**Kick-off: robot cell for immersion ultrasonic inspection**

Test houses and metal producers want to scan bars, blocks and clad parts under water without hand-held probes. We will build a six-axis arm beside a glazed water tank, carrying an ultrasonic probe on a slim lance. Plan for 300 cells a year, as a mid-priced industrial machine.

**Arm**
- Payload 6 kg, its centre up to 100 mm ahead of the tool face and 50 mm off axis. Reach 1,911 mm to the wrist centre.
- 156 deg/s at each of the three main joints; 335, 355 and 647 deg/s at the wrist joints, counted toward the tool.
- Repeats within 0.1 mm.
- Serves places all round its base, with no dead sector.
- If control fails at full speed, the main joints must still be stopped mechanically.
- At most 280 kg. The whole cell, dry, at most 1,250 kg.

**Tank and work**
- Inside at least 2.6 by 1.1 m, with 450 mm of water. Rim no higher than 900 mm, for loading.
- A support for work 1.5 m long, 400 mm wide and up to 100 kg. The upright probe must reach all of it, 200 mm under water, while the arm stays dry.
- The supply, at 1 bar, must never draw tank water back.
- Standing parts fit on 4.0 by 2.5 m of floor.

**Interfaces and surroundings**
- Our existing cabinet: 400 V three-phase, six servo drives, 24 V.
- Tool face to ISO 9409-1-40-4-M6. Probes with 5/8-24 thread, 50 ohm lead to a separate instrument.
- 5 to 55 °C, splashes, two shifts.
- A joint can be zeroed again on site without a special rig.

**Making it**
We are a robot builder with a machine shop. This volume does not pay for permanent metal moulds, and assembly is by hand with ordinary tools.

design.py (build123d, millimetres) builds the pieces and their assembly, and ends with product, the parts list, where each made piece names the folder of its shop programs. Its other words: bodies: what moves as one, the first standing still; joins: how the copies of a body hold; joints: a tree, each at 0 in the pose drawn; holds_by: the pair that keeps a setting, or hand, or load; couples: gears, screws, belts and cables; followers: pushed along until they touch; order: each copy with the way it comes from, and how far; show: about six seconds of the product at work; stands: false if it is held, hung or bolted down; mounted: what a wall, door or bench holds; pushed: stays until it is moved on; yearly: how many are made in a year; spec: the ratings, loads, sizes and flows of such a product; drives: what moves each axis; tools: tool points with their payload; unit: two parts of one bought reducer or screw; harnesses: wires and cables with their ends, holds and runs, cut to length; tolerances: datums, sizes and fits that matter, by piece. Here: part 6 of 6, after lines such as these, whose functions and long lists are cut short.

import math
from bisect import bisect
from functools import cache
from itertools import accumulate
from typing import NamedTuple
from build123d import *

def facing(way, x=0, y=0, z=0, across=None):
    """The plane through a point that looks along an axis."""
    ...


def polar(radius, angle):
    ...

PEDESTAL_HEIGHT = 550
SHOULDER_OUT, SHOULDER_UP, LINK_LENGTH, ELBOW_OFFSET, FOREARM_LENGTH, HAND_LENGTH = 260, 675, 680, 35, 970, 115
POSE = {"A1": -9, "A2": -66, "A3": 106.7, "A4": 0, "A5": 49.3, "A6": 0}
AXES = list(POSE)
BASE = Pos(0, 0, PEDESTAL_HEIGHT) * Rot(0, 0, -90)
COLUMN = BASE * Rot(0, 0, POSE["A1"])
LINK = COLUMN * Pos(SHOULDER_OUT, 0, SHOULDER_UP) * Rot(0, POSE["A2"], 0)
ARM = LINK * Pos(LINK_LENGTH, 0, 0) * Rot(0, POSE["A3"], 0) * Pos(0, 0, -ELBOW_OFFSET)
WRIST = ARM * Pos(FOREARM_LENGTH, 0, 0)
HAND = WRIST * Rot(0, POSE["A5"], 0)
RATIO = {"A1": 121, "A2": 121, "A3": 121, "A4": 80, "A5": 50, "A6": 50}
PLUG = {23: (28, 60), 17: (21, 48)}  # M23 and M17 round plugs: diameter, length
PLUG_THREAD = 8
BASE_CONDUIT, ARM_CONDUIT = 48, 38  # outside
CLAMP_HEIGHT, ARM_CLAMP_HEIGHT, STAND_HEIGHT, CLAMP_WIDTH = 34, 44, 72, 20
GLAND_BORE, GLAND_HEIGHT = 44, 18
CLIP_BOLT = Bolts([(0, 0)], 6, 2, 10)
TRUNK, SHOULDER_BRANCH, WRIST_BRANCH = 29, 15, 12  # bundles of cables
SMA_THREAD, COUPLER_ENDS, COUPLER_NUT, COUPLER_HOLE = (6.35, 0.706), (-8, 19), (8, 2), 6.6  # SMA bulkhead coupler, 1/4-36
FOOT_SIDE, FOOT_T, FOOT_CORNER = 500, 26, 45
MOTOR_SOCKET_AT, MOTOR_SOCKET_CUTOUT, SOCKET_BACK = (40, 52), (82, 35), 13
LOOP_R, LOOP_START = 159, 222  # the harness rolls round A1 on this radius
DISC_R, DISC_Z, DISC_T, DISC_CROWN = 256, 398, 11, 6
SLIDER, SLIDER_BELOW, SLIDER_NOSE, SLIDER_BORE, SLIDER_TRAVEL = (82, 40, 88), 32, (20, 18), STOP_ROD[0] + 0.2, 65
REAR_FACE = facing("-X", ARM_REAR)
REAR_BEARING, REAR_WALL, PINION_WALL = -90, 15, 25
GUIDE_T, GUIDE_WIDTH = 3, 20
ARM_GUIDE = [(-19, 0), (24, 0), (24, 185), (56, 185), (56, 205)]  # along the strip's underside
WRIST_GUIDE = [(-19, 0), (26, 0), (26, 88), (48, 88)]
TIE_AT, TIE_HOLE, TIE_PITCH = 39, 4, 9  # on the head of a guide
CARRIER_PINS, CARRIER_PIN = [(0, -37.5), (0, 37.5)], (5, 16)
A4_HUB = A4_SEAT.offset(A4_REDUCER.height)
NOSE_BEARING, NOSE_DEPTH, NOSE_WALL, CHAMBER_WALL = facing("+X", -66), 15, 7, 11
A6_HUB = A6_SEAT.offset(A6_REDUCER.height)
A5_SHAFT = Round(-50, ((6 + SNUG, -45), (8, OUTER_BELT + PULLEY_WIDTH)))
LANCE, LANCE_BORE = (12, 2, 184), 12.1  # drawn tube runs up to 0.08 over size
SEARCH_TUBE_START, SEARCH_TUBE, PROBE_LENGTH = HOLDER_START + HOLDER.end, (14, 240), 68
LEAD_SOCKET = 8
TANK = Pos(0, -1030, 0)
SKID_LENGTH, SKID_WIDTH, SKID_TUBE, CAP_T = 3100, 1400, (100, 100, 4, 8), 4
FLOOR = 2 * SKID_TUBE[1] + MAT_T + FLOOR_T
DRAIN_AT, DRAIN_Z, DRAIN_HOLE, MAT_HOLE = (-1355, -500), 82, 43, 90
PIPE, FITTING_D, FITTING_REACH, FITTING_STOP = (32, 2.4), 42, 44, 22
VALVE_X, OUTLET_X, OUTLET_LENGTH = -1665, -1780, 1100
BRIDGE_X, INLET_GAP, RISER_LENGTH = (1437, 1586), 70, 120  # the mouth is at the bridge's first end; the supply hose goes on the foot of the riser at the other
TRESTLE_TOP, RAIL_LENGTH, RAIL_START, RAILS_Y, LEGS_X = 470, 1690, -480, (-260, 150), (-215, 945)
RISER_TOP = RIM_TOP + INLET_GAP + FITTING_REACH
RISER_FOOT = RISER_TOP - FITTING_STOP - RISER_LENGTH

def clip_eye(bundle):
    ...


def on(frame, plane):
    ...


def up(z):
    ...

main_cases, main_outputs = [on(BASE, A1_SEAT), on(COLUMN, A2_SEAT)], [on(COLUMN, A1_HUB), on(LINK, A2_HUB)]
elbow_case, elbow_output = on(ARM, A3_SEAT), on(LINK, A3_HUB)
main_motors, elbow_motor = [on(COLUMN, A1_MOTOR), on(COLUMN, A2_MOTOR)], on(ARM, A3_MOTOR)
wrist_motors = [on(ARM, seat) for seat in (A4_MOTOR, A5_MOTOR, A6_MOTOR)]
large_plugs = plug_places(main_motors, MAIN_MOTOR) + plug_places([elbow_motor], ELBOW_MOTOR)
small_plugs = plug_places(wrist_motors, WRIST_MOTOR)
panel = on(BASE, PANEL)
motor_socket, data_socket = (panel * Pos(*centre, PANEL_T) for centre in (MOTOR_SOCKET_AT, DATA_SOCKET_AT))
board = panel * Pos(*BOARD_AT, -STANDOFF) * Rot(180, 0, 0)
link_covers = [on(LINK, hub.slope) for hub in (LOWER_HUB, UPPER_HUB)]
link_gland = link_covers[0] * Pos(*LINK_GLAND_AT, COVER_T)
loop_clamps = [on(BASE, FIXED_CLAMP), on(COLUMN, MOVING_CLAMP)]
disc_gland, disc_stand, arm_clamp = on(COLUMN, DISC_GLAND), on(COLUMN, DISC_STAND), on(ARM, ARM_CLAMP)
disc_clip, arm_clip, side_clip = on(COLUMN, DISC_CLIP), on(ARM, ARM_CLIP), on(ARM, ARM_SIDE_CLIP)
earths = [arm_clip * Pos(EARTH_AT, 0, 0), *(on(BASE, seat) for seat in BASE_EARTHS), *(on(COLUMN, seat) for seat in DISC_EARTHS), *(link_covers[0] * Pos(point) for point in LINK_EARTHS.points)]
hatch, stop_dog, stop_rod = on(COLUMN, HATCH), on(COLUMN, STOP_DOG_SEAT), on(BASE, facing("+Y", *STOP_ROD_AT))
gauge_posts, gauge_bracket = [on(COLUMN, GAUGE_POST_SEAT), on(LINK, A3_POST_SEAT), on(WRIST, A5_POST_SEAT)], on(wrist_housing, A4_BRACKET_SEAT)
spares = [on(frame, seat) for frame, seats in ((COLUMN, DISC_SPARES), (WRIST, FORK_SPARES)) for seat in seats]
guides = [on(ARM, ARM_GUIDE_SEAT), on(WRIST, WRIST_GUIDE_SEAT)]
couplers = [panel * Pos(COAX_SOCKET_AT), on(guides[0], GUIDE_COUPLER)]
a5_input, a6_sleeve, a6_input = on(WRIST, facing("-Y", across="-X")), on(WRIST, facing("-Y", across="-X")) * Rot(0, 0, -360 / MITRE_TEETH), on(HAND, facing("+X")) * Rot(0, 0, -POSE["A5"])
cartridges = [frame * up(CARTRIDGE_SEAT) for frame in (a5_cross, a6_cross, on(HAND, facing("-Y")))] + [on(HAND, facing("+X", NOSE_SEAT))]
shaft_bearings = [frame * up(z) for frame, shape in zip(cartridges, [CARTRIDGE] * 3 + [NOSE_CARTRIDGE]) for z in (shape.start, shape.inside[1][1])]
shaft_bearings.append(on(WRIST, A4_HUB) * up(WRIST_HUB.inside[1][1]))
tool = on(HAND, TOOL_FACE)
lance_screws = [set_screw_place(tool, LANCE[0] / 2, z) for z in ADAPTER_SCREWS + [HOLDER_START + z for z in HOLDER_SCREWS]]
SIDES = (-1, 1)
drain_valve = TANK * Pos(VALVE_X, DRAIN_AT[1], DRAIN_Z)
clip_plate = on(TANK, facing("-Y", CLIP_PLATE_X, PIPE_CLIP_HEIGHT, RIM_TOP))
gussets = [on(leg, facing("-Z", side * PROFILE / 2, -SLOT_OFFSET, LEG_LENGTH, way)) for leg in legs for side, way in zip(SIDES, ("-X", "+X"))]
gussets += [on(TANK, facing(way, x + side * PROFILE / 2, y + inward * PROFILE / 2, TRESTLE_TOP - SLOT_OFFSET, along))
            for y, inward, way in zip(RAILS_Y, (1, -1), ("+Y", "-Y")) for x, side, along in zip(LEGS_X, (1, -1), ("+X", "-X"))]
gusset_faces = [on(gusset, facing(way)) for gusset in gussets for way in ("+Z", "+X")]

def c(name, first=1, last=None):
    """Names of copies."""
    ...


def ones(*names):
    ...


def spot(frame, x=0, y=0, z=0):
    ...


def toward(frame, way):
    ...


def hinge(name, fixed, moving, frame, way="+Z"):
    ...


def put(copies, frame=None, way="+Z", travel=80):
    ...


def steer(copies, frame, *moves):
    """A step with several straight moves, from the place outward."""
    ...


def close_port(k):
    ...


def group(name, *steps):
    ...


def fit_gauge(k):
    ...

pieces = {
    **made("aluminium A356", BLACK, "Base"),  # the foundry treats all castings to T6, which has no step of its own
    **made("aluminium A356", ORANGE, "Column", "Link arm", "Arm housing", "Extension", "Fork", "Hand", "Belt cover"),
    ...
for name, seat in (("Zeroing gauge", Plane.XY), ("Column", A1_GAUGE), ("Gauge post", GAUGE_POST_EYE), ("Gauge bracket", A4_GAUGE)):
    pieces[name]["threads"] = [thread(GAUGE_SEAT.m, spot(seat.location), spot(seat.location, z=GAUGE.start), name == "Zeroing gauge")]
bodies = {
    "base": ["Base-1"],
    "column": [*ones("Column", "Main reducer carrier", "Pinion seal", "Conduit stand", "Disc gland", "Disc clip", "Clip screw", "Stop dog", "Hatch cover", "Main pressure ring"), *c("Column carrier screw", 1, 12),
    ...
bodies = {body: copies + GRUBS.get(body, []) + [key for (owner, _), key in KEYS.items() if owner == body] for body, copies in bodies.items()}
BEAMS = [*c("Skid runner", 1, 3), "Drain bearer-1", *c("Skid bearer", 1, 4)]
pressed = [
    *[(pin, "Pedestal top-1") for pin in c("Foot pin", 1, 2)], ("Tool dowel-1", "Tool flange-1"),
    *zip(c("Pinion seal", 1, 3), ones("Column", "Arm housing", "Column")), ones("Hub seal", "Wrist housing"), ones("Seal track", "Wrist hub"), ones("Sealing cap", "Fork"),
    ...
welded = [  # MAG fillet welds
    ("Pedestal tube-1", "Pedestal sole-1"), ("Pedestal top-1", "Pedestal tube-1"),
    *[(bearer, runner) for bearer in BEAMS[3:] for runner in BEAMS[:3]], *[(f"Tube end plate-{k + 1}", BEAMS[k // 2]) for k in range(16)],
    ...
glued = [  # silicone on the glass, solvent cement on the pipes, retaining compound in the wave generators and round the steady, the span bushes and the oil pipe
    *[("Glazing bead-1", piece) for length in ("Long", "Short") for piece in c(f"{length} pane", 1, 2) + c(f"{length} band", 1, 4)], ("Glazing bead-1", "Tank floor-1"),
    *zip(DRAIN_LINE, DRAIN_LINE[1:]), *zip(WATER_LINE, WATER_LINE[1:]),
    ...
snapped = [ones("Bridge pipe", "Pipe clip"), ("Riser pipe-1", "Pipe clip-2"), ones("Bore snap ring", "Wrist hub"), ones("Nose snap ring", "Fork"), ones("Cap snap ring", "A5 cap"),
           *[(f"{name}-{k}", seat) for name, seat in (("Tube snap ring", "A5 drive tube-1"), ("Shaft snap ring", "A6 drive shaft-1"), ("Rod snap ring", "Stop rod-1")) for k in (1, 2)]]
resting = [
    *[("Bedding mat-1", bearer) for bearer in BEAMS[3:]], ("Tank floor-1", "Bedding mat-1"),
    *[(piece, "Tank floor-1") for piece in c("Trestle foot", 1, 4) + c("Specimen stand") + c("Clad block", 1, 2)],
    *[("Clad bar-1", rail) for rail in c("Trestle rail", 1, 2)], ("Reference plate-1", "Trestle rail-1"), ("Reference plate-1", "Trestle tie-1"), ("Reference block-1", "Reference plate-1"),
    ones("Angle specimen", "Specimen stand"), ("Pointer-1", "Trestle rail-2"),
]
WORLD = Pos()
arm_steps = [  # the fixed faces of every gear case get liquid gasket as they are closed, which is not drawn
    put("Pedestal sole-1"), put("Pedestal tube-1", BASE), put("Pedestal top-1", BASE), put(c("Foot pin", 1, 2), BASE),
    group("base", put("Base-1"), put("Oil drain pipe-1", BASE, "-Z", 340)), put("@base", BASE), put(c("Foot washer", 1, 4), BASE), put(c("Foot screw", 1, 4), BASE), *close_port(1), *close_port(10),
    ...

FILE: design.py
fitting_steps = [
    *[put(copies, post) for k, post in enumerate(gauge_posts, 1) for copies in (c("Gauge post", k), c("Gauge post screw", 2 * k - 1, 2 * k))],
    put("Gauge bracket-1", gauge_bracket), put(c("Gauge bracket screw", 1, 2), gauge_bracket), *[step for k in range(1, 6) for step in fit_gauge(k)], *close_port(5),
    *[put(f"Blanking screw-{k + 1}", seat, travel=30) for k, seat in enumerate(spares)],
    steer("Moving loop clamp-1", COLUMN, ("-X", 1), ("+Z", 150)) | {"turn": {"at": spot(BASE), "axis": toward(BASE, "+Z"), "angle": 180 - LOOP_START}},  # through the hatch
    put(c("Moving clamp screw", 1, 2), BASE), put(c("Lifting thread screw", 1, 4), BASE, travel=30),
    put([*ones("Conduit stand", "Disc clip"), *c("Earth lock washer", 4, 5)], BASE), put([*c("Clamp screw", 3, 4), "Clip screw-1", *c("Earth screw", 4, 5)], BASE),
    put(c("Earth lock washer", 6, 7), link_covers[0]), put(c("Earth screw", 6, 7), link_covers[0]),
    put("Link cover-1", link_covers[0]), put(c("Link cover screw", 1, 6), link_covers[0]), put("Conduit gland-1", link_gland), put(c("Gland screw", 5, 8), link_gland),
    put("Wear ring-1", link_covers[1]), put(c("Link cover screw", 7, 12), link_covers[1]),
    put(ones("Arm clamp", "Wear collar"), ARM), put(ones("Conduit clip", "Earth lock washer", "Arm cable guide"), ARM), put([*c("Clamp screw", 5, 6), "Clip screw-2", "Earth screw-1", *c("Guide screw", 1, 2)], ARM),
    put(ones("Side clip", "Wrist cable guide"), ARM, "+Y"), put(["Clip screw-3", *c("Guide screw", 3, 4)], ARM, "+Y"),
    put("Coax coupler-2", couplers[1], "-Z", 30), put("Coupler nut-2", couplers[1], travel=30),
    *[put(f"{name} plug-{k + 1}", frame, travel=15) for name, frames in (("Large", large_plugs), ("Small", small_plugs)) for k, frame in enumerate(frames)],
    steer("Hatch cover-1", COLUMN, ("+Z", 10), ("-X", 10), ("+Z", 80)), put(c("Hatch screw", 1, 4), BASE), put("Disc gland-1", BASE), put(c("Gland screw", 1, 4), BASE),
    group("panel", put("Connector panel-1"), put(ones("Motor socket", "Data socket"), panel), put(c("Motor socket screw", 1, 4) + c("Data socket screw", 1, 4), panel),
          put("Coax coupler-1", board), put("Coupler nut-1", panel), put(c("Standoff", 1, 6), board), put("Resolver board-1", board), put(c("Board screw", 1, 6), board), put("Panel gasket-1", board)),
    put("@panel", panel), put(c("Panel screw", 1, 8), panel),
]

tank_steps = [
    group("tank", put(BEAMS[:3]), put(BEAMS[3:], WORLD),
          *[put([f"Tube end plate-{k}" for k in numbers], WORLD, way) for numbers, way in ((range(1, 7, 2), "-X"), (range(2, 7, 2), "+X"), (range(7, 17, 2), "-Y"), (range(8, 17, 2), "+Y"))],
          put("Bedding mat-1", WORLD),
          group("frame", put("Tank floor-1"), put(c("Corner angle", 1, 4), WORLD), put(c("Long band", 1, 2) + c("Short band", 1, 2), WORLD, travel=600), put(c("Tank post", 1, 6), WORLD),
                put(c("Long band", 3, 4) + c("Short band", 3, 4), WORLD), put(c("Long rim", 1, 2), WORLD), put(c("Short rim", 1, 2), WORLD), put("Clip plate-1", WORLD)),
          put("@frame", WORLD), put("Earth lock washer-8", WORLD), put("Bonding screw-1", WORLD),
          {"put": ["Glazing bead-1"], "in_place": "poured"},  # gunned on, and the panes are pressed into it from inside on spacers
          put(c("Long pane", 1, 2), WORLD, travel=620), put(c("Short pane", 1, 2), WORLD, travel=620),
          put("Outlet gasket-1", WORLD), put("Floor outlet-1", WORLD, travel=130), put("Outlet nut-1", WORLD, "-Z", 120), steer("Pipe elbow-1", WORLD, ("-Z", 30), ("-X", 300)),
          put("Drain pipe-1", WORLD, "-X", 250), put(c("Drain clip", 1, 2), WORLD, "-X", 200), put(c("Drain clip screw", 1, 2), WORLD, "-Z", 30), put(ones("Drain valve", "Valve handle", "Valve union"), WORLD, "-X"),
          put("Pipe nipple-1", WORLD, "-X"), put("Pipe elbow-2", WORLD, "-X"), put("Outlet pipe-1", WORLD, "+Y"), put(c("Pipe block", 1, 2), WORLD, "-X", 150),
          put(c("Pipe clip", 1, 2), clip_plate), put(c("Pipe clip screw", 1, 2), clip_plate),
          group("water pipes", put("Bridge pipe-1"), put("Pipe elbow-3", WORLD, "-X"), put("Pipe elbow-4", WORLD, "+X"), put("Riser pipe-1", WORLD, "-Z"), put("Hose tail-1", WORLD, "-Z")),
          put("@water pipes", clip_plate),
          group("trestle", put(c("Trestle rail", 1, 2)), put([f"Slot nut-{k}" for k in range(1, 25, 2)], WORLD, "+X", RAIL_LENGTH), *[put(f"Rail cap-{k + 1}", WORLD, ("-X", "+X")[k % 2]) for k in range(4)],
                *[step for k in range(4) for step in (group(f"leg {k + 1}", put(f"Trestle leg-{k + 1}"), put([f"Slot nut-{4 * k + 2}", f"Slot nut-{4 * k + 4}"], WORLD),
                                                            put(f"Trestle foot-{k + 1}", WORLD, "-Z"), put(f"Trestle foot screw-{k + 1}", WORLD, "-Z")), put(f"@leg {k + 1}", WORLD, "-Z"))],
                *[step for k in (1, 2) for step in (group(f"tie {k}", put(f"Trestle tie-{k}"), put(f"Slot nut-{16 + 2 * k}", WORLD, "-Y"), put(f"Slot nut-{20 + 2 * k}", WORLD, "+Y")), put(f"@tie {k}", WORLD, travel=100))],
                *[put(f"Gusset-{k + 1}", frame, (1, 0, 1), 40) for k, frame in enumerate(gussets)], *[steer(f"Gusset screw-{k + 1}", frame, ("+Z", 20), ((1, 0, 1), 100)) for k, frame in enumerate(gusset_faces)]),
          put("@trestle", WORLD, travel=620), put([*c("Clad block", 1, 2), *ones("Clad bar", "Specimen stand", "Pointer")], WORLD, travel=620), put("Angle specimen-1", WORLD, travel=620)),
    put("@tank", WORLD, "-Y", SKID_WIDTH),
]

lance_steps = [
    group("lance", put("Tool adapter-1"), put("Lance tube-1", tool), put("Probe holder-1", tool), put("Search tube-1", tool),
          *[put(f"Lance set screw-{k + 1}", frame, travel=25) for k, frame in enumerate(lance_screws)], put("Probe-1", tool)),
    put("Tool dowel-1", tool), steer("@lance", WORLD, ("-Z", 20), ("-X", 250), ("+Z", 500)), put(c("Tool screw", 1, 4), tool),
    *[steer(piece, WORLD, ("+Z", 4), ("-X", 300), ("+Z", 500)) for piece in ones("Reference plate", "Reference block")],
]

# Supply: the cabinet's six servo drives and their 24 V, 1 A brake outputs reach the motor socket; its stop circuit cuts both, and the brakes close.
# Motors, 400 V three-phase: A1 and A2 7 A on 1.5 mm2, A3 4 A on 1 mm2, A4 to A6 1.6 A on 0.5 mm2; each cable carries phases, earth and brake.
# Resolvers: one screened cable each to the resolver board, which takes 24 V, 0.2 A and its RS-485 line from the data socket.
# Earth: the socket's leading contact, which is one with its housing and the panel, is wired on from base to column, link arm and forearm; the motors' earth cores close the ring.
# Probe: a thin lead, renewed as it wears, hangs slack over the wrist axes; from the coupler on the arm a double-screened coax runs to the instrument's socket in the panel
DATA_NETS = ("+24V", "GND", "DATA_A", "DATA_B")
MOTOR_CABLES = [(1.5, 10, 7)] * 2 + [(1.0, 8.8, 4)] + [(0.5, 7.2, 1.6)] * 3  # mm2, diameter, amps


def resolver_nets(axis):
    return "EXC_P", "EXC_N", f"SIN_P_{axis}", f"SIN_N_{axis}", f"COS_P_{axis}", f"COS_N_{axis}", "CHASSIS"


def held(frame, way, point=(0, 0, 0), **how):
    return {**how, "at": spot(frame, *point), "along": toward(frame, way)}


def led(frame, *points):
    return [spot(frame, *point) for point in points]


def motor_end(k):
    """Plugs in turn: power and resolver of A1, of A2, and so on."""
    motor = (c("Main motor case", 1, 2) + c("Elbow motor case") + c("Wrist motor case", 1, 3))[k // 2]
    frame, (name, size) = (large_plugs + small_plugs)[k], ("Large", 23) if k < 6 else ("Small", 17)
    return {"on": motor, "drawn": f"{name} plug-{k % 6 + 1}", "by": f"M{size} {(6, 12)[k % 2]}", "at": spot(frame, z=PLUG[size][1] - PLUG_THREAD), "out": toward(frame, "+Z"),
            "keyed": "coded inserts and axis labels", "fitted_in_place": True}


def socket_end(name, frame, kind, **rating):
    return {"on": "Connector panel-1", "drawn": f"{name} socket-1", "by": kind, "at": spot(frame, z=-SOCKET_BACK), "out": toward(frame, "-Z"), "fitted_in_place": True, **rating}


def coax_end(k, side):
    return {"on": f"Coax coupler-{k}", "by": "SMA", "at": spot(couplers[k - 1], z=COUPLER_ENDS[side]), "out": toward(couplers[k - 1], ("-Z", "+Z")[side])}


def earth_end(k, frame, way):
    return {"on": f"Earth screw-{k}", "by": "ring M6", "at": spot(earths[k - 1], z=CLIP_BOLT.grip), "out": toward(frame, way), "row": toward(earths[k - 1], "+Z")}


def motor_cable(k):
    axis, (section, diameter, amps) = AXES[k], MOTOR_CABLES[k]
    cores = [(f"U_{axis}", "brown", amps), (f"V_{axis}", "black", amps), ("PE", "green-yellow", 0), (f"BRAKE_{axis}", "red", 1), ("BRAKE_0V", "blue", 1), (f"W_{axis}", "grey", amps)]  # place 3 is the plug's leading contact
    return {"kind": f"6x{section} screened robot cable 600 V", "d": diameter, "from": "power", "to": f"{axis} motor",
            "cores": [[net, str(6 * k + pin), str(pin), colour, load] for pin, (net, colour, load) in enumerate(cores, 1)]}


def resolver_cable(axis):
    colours = ("white", "brown", "green", "yellow", "grey", "pink", "black")  # the last is the screen's drain wire, sleeved
    return {"kind": "7x0.14 screened robot cable, twisted pairs and drain wire", "d": 5, "from": f"{axis} input", "to": f"{axis} resolver",
            "cores": [[net, str(pin), str(pin), colour, 0.05] for pin, (net, colour) in enumerate(zip(resolver_nets(axis), colours), 1)]}


LOOP_MIDDLE, LOOP_RISE = (FOOT_T + DISC_Z) / 2, (DISC_Z - FOOT_T) / 2 - CLAMP_HEIGHT
A1_LOOP = [(*polar(LOOP_R, LOOP_START + angle), LOOP_MIDDLE + rise * LOOP_RISE) for angle, rise in ((50, -1), (100, -1), (138, -0.7), (153, 0), (138, 0.7), (100, 1), (45, 1))]
SERVICE_LOOP = [(-250, 75, 72), (-245, 110, 130), (-245, 50, 185), (-240, -10, 130)]  # in the box: lets the panel come 120 off, to be wired and serviced
A3_LOOP = [(110, -182, 0), (250, -215, -35), (430, -215, 45), (590, -185, 0), (670, -225, 0), (740, -290, -70), (740, -240, -180), (700, -120, -225)]
harnesses = [
    {"name": "Arm", "after": "Small plug-6",
     "ends": {"power": socket_end("Motor", motor_socket, "heavy-duty 40", amps=16, mm2=2.5),
              "earth": earth_end(1, ARM, (-1, 1, 0)), "base earth": earth_end(2, BASE, "-X"), "base earth out": earth_end(3, BASE, "-X"),
              "column earth": earth_end(4, COLUMN, (-1, -0.6, 0)), "column earth out": earth_end(5, COLUMN, (-0.3, -1, 0)),
              "link earth": earth_end(6, link_covers[0], "-Y"), "link earth out": earth_end(7, link_covers[0], "+Y"),
              "instrument": coax_end(1, 0), "arm coupler": coax_end(2, 0),
              **{f"{axis} input": {"board": "Resolver board-1", "ref": f"J{k + 1}", "keyed": "axis labels", "fitted_in_place": True} for k, axis in enumerate(AXES)},
              **{f"{AXES[k // 2]} {('motor', 'resolver')[k % 2]}": motor_end(k) for k in range(12)}},
     "holds": {"inputs": held(BASE, (4, -1, -3), (-222, 5, 128)),
               "box": held(BASE, (5, -5, -1), (-168, -54, 68)),
               "fixed clamp": held(loop_clamps[0], "+Y", (0, 0, CLAMP_HEIGHT), by="Loop clamp-1"),
               "moving clamp": held(loop_clamps[1], "+Y", (0, 0, CLAMP_HEIGHT), by="Moving loop clamp-1"),
               "disc gland": held(disc_gland, "+Z", (0, 0, GLAND_HEIGHT / 2), by="Disc gland-1"),
               "column": held(disc_gland, "+Z", (0, 0, 50)),
               "disc clip": held(on(disc_clip, clip_eye(SHOULDER_BRANCH)), "+Z", by="Disc clip-1"),
               "shoulder": held(COLUMN, (1, 0, 1.5), (50, 192, 510)),
               "stand": held(disc_stand, "-Y", (0, 0, STAND_HEIGHT), by="Conduit stand-1"),
               "link gland": held(link_gland, "-Z", (0, 0, GLAND_HEIGHT / 2), by="Conduit gland-1"),
               "arm clamp": held(arm_clamp, "+Y", (0, 0, ARM_CLAMP_HEIGHT), by="Arm clamp-1"),
               "arm clip": held(on(arm_clip, clip_eye(ARM_CONDUIT)), "+Z", by="Conduit clip-1"),
               "elbow": held(ARM, "-X", (-15, 68, 140)),
               "side clip": held(on(side_clip, clip_eye(WRIST_BRANCH)), "-Z", by="Side clip-1")},
     "runs": [{"via": ["power", 420, *led(BASE, *SERVICE_LOOP), "box"], "cover": "braid"}, ["box", 155, "base earth"], ["box", 130, "base earth out"], ["instrument", 200, "inputs"],
              ["column", 265, *led(COLUMN, (-215, 50, 490), (-215, 135, 440)), "column earth"], ["column", 200, *led(COLUMN, (-205, 50, 480)), "column earth out"],
              *[["link gland", 190, *led(link_covers[0], (35, side * 35, 55), (85, side * 75, 25)), end] for side, end in zip(SIDES, ("link earth", "link earth out"))],
              ["elbow", 185, *led(ARM, (-55, 75, 175), (-15, 90, 207)), "arm coupler"],
              *[[f"{axis} input", length, "inputs"] for axis, length in zip(AXES, (205, 200, 195, 195, 200, 205))],
              ["inputs", 110, "box", 73, "fixed clamp"],
              {"via": ["fixed clamp", 1060, *led(BASE, *A1_LOOP), "moving clamp"], "cover": "conduit 36"},
              ["moving clamp", 160, "disc gland", 41, "column"],
              ["column", 230, *led(COLUMN, (-180, 50, 566)), "A1 motor"],
              ["column", 262, *led(COLUMN, (-170, 50, 608)), "A1 resolver"],
              ["column", 350, *led(COLUMN, (-195, 65, 522), (-170, 155, 460)), "disc clip", 160, "shoulder", 145, "A2 motor"],
              ["shoulder", 150, "A2 resolver"],
              {"via": ["column", 410, *led(COLUMN, (-165, -50, 555), (-90, -140, 535)), "stand", 440, *led(COLUMN, (105, -265, 525), (175, -305, 620)), "link gland"], "cover": "conduit 28"},
              {"via": ["link gland", 1225, *led(LINK, *A3_LOOP), "arm clamp", 191, *led(ARM, (170, 75, 125)), "arm clip", 94, "elbow"], "cover": "conduit 28"},
              ["elbow", 450, *led(ARM, (-130, 95, 100), (-180, 125, 0), (-132, 137, -62)), "A3 motor"],
              ["elbow", 395, *led(ARM, (-115, 105, 105), (-155, 170, 10), (-120, 191, -50)), "A3 resolver"],
              ["elbow", 180, "A4 motor"], ["elbow", 185, "A4 resolver"], ["elbow", 285, "A6 motor"], ["elbow", 300, "A6 resolver"],
              ["elbow", 245, *led(ARM, (-100, 62, 80)), "side clip", 130, "A5 motor"],
              ["side clip", 140, "A5 resolver"],
              ["elbow", 175, *led(ARM, (-42, 58, 130), (-10, 50, 122), (35, 42, 122)), "earth"]],
     "wires": [["PE", start, end, "2.5 mm2 green-yellow flex"] for start, end in (
         ("power.PE", "base earth.1"), ("base earth out.1", "column earth.1"), ("column earth out.1", "link earth.1"), ("link earth out.1", "earth.1"))],
     "cables": [*map(motor_cable, range(6)), *map(resolver_cable, AXES), {"kind": "coax, double screened robot cable, 50 ohm", "d": 3, "from": "arm coupler", "to": "instrument", "amps": 0.1}]},
    {"name": "Data", "after": "Board screw-1",
     "ends": {"socket": socket_end("Data", data_socket, "M23 12"), "board": {"board": "Resolver board-1", "ref": "J7"}},
     "runs": [{"via": ["socket", 95, "board"], "cover": "twisted"}],
     "wires": [[net, f"socket.{pin}", f"board.{pin}", f"AWG24 {colour}", 0.2] for pin, (net, colour) in enumerate(zip(DATA_NETS, ("red", "black", "white", "green")), 1)]},
    {"name": "Probe lead",
     "ends": {"probe": {"on": "Search tube-1", "by": "SMA", "at": spot(tool, 0, -SEARCH_TUBE[0] / 2 - 5, SEARCH_TUBE_START + LEAD_SOCKET), "out": toward(tool, "-Y")},
              "coupler": coax_end(2, 1)},
     "holds": {"lance": held(tool, "+Y", (LANCE[0] / 2 + 1.5, 0, 52), by="tape", on="Lance tube-1"),
               "wrist guide": held(guides[1], "+X", (TIE_AT, 0, WRIST_GUIDE[-1][1] + GUIDE_T + 1.5), tie="Wrist cable guide-1"),
               "arm guide": held(guides[0], "+Y", (TIE_AT, 0, ARM_GUIDE[2][1] + GUIDE_T + 1.5), tie="Arm cable guide-1")},
     "runs": [["probe", 220, *led(tool, (0, -55, 170), (4, -45, 85)), "lance", 760, *led(tool, (8, 50, 70), (0, 90, 150)), *led(WRIST, (60, 200, -200), (10, 200, -40)), "wrist guide"],
              ["wrist guide", 1350, *led(ARM, (750, 140, -40), (620, 40, -190), (400, 40, -150), (250, 85, 0), (130, 120, 200), (50, 90, 320)), "arm guide"],
              ["arm guide", 260, *led(ARM, (-40, 10, 320), (-15, -60, 240)), "coupler"]],
     "cables": [{"kind": "coax RG174 with IP68 plugs", "d": 2.8, "from": "probe", "to": "coupler", "amps": 0.1}]},
]


def probe_at(x, y, lift, tilt=0, roll=0, spin=0):
    """Joint moves that hold the lance plumb over (x, y), lifted from where it stands; then tilted, rolled and spun."""
    out, high = math.hypot(x, y) - SHOULDER_OUT, WRIST.position.Z + lift - PEDESTAL_HEIGHT - SHOULDER_UP
    reach, forearm = math.hypot(out, high), math.hypot(FOREARM_LENGTH, ELBOW_OFFSET)
    corner = lambda a, b, opposite: math.degrees(math.acos((a * a + b * b - opposite ** 2) / (2 * a * b)))
    a2 = -math.degrees(math.atan2(high, out)) - corner(LINK_LENGTH, reach, forearm)
    a3 = 180 - corner(LINK_LENGTH, forearm, reach) - math.degrees(math.atan2(ELBOW_OFFSET, FOREARM_LENGTH))
    angles = (math.degrees(math.atan2(x, -y)), a2, a3, roll, 90 - a2 - a3 + tilt, spin)
    return {axis: round(angle - POSE[axis], 1) for axis, angle in zip(POSE, angles)}


SHOW = [
    {"move": probe_at(-200, -1235, 200), "seconds": 0.6},
    {"move": probe_at(505, -1330, 200, spin=180), "seconds": 1},
    *[{"move": probe_at(x, y, 70, spin=180), "seconds": 0.6} for x, y in ((505, -1330), (505, -820), (555, -820), (555, -1330))],
    {"move": probe_at(250, -1050, 160, -18, 30, -180), "seconds": 1.2},
    {"move": probe_at(-200, -1235, 200), "seconds": 1},
    {"move": dict.fromkeys(POSE, 0), "seconds": 0.6},
]

product = {
    "name": "Six-axis industrial robot arm for immersion ultrasonic inspection, with pedestal and tank",
    "yearly": 300,
    "pieces": pieces,
    "bodies": bodies,
    "joins": [[*copies, how] for how, pairs in (("press", pressed), ("weld", welded), ("glue", glued), ("rests", resting), ("snap", snapped)) for copies in pairs],
    "joints": [  # A1, A2, A3 and A5 meet buffers just past their ranges; A4 and A6 have the controller's limits
        hinge("A1", "base", "column", main_outputs[0]),
        hinge("A2", "column", "link arm", main_outputs[1], "-Z"),
        hinge("A3", "link arm", "forearm", elbow_output, "-Z"),
        hinge("A4", "forearm", "fork", on(WRIST, A4_HUB)),
        hinge("A5", "fork", "hand", WRIST, "+Y"),
        hinge("A6", "hand", "flange", on(HAND, A6_HUB)),
        hinge("A1 rotor", "column", "A1 rotor", main_motors[0]),
        hinge("A2 rotor", "column", "A2 rotor", main_motors[1]),
        hinge("A3 rotor", "forearm", "A3 rotor", elbow_motor),
        hinge("A4 rotor", "forearm", "A4 rotor", wrist_motors[0]),
        hinge("A5 rotor", "forearm", "A5 rotor", wrist_motors[1]),
        hinge("A6 rotor", "fork", "A6 rotor", on(WRIST, NOSE_BEARING)),  # its motor stands on the forearm; the turn is counted from the fork
        hinge("A4 tube", "forearm", "A4 tube", on(ARM, facing("+X", REAR_BEARING))),
        hinge("A5 tube", "fork", "A5 tube", shaft_bearings[-1]),
        hinge("A5 cross shaft", "fork", "A5 cross shaft", cartridges[0]),
        hinge("A6 cross shaft", "fork", "A6 cross shaft", cartridges[1]),
        hinge("A6 sleeve", "hand", "A6 sleeve", cartridges[2]),
        hinge("A5 input", "fork", "A5 input", a5_input * up(A5_SHAFT.start)),
        hinge("A6 input", "hand", "A6 input", cartridges[3]),
        hinge("drain valve", "base", "valve ball", drain_valve, "+Y") | {"range": [0, 90], "holds_by": ones("Drain valve", "Valve handle")},
        hinge("A1 stop", "base", "stop slider", stop_rod) | {"type": "slide", "range": [-SLIDER_TRAVEL, SLIDER_TRAVEL]},
    ],
    "followers": [{"joint": "A1 stop", "between": ones("Stop slider", "Stop dog"), "pushed": True}],
    "couples": [  # each train alone: turning A4 also drives A5 and A6, and A5 drives A6, which the controller cancels
        {"follows": "A1 rotor", "drive": "A1", "ratio": RATIO["A1"], "between": ["A1 reducer pinion-1", "Main reducer carrier-1"], "unit": True},
        {"follows": "A2 rotor", "drive": "A2", "ratio": -RATIO["A2"], "between": ["A2 reducer pinion-1", "Main reducer carrier-2"], "unit": True},
        {"follows": "A3 rotor", "drive": "A3", "ratio": -RATIO["A3"], "between": ["A3 reducer pinion-1", "Elbow reducer carrier-1"], "unit": True},
        {"follows": "A4 tube", "drive": "A4", "ratio": -RATIO["A4"], "between": ["A4 wave generator-1", "A4 reducer output-1"], "unit": True},
        {"follows": "A4 rotor", "drive": "A4 tube", "between": ["Motor pulley-1", "Outer tube pulley-1"], "belt": "Rear belt-1"},
        {"follows": "A5 input", "drive": "A5", "ratio": -RATIO["A5"], "between": ["A5 wave generator-1", "A5 reducer case-1"], "unit": True},
        {"follows": "A5 cross shaft", "drive": "A5 input", "between": ["Small pulley-1", "Large pulley-1"], "belt": "A5 belt-1"},
        {"follows": "A5 tube", "drive": "A5 cross shaft", "ratio": 1, "between": ["Mitre gear-5", "Mitre gear-1"]},
        {"follows": "A5 rotor", "drive": "A5 tube", "between": ["Motor pulley-2", "Middle tube pulley-1"], "belt": "Rear belt-2"},
        {"follows": "A6 input", "drive": "A6", "ratio": -RATIO["A6"], "between": ["A6 wave generator-1", "A6 reducer output-1"], "unit": True},
        {"follows": "A6 sleeve", "drive": "A6 input", "ratio": -1, "between": ["Mitre gear-3", "Mitre gear-4"]},
        {"follows": "A6 cross shaft", "drive": "A6 sleeve", "between": ["Wrist pulley-1", "Wrist pulley-2"], "belt": "A6 belt-1"},
        {"follows": "A6 rotor", "drive": "A6 cross shaft", "ratio": 1, "between": ["Inner mitre gear-1", "Mitre gear-2"]},
    ],
    "drives": [
        {"joint": "A1", "by": ["Main motor stator-1", "Main motor rotor-1"], "rated": 950, "peak": 2700, "speed": 156, "brake": True},
        {"joint": "A2", "by": ["Main motor stator-2", "Main motor rotor-2"], "rated": 950, "peak": 2700, "speed": 156, "brake": True},
        {"joint": "A3", "by": ["Elbow motor stator-1", "Elbow motor rotor-1"], "rated": 500, "peak": 1400, "speed": 156, "brake": True},
        {"joint": "A4", "by": ["Wrist motor stator-1", "Wrist motor rotor-1"], "rated": 56, "peak": 137, "speed": 335, "brake": True},
        {"joint": "A5", "by": ["Wrist motor stator-2", "Wrist motor rotor-2"], "rated": 25, "peak": 56, "speed": 355, "brake": True, "with": "A4"},
        {"joint": "A6", "by": ["Wrist motor stator-3", "Wrist motor rotor-3"], "rated": 16, "peak": 34, "speed": 647, "brake": True, "with": "A4"},
    ],
    "tools": [{"on": "Tool flange-1", "at": spot(tool), "payload_kg": 6}],
    "tolerances": {name: {"features": [{"at": spot(face.location, x, y, -CARRIER_PIN[1] / 4), "size": "H7", "position": 0.02} for x, y in CARRIER_PINS]}
                   for name, face in (("Arm housing", REAR_FACE), ("Motor carrier", facing("-Z")))},
    "harnesses": harnesses,
    "order": arm_steps + fitting_steps + tank_steps + lance_steps,
    "show": SHOW,
    "stands": False,
    "mounted": ["Pedestal sole-1", *BEAMS[:3], *c("Pipe block", 1, 2)],  # only the pedestal is anchored; skid and blocks stand on the same floor by their load
    "spec": {"grams": 1100000,
             "celsius": [5, 55], "volts": 400,
             "flows": [{"of": "water", "bar": 0.06, "in": spot(TANK * Pos(*DRAIN_AT, FLOOR - 5)), "out": spot(TANK * Pos(OUTLET_X, DRAIN_AT[1] + OUTLET_LENGTH, DRAIN_Z)),
                        "open": {"drain valve": 0}, "shut": {"drain valve": 90}, "bore": 20},
                       {"of": "water", "bar": 1, "in": spot(TANK, BRIDGE_X[1], 0, RISER_FOOT + 5), "out": spot(TANK, BRIDGE_X[0], 0, RISER_TOP - FITTING_STOP), "bore": 18}]},
}
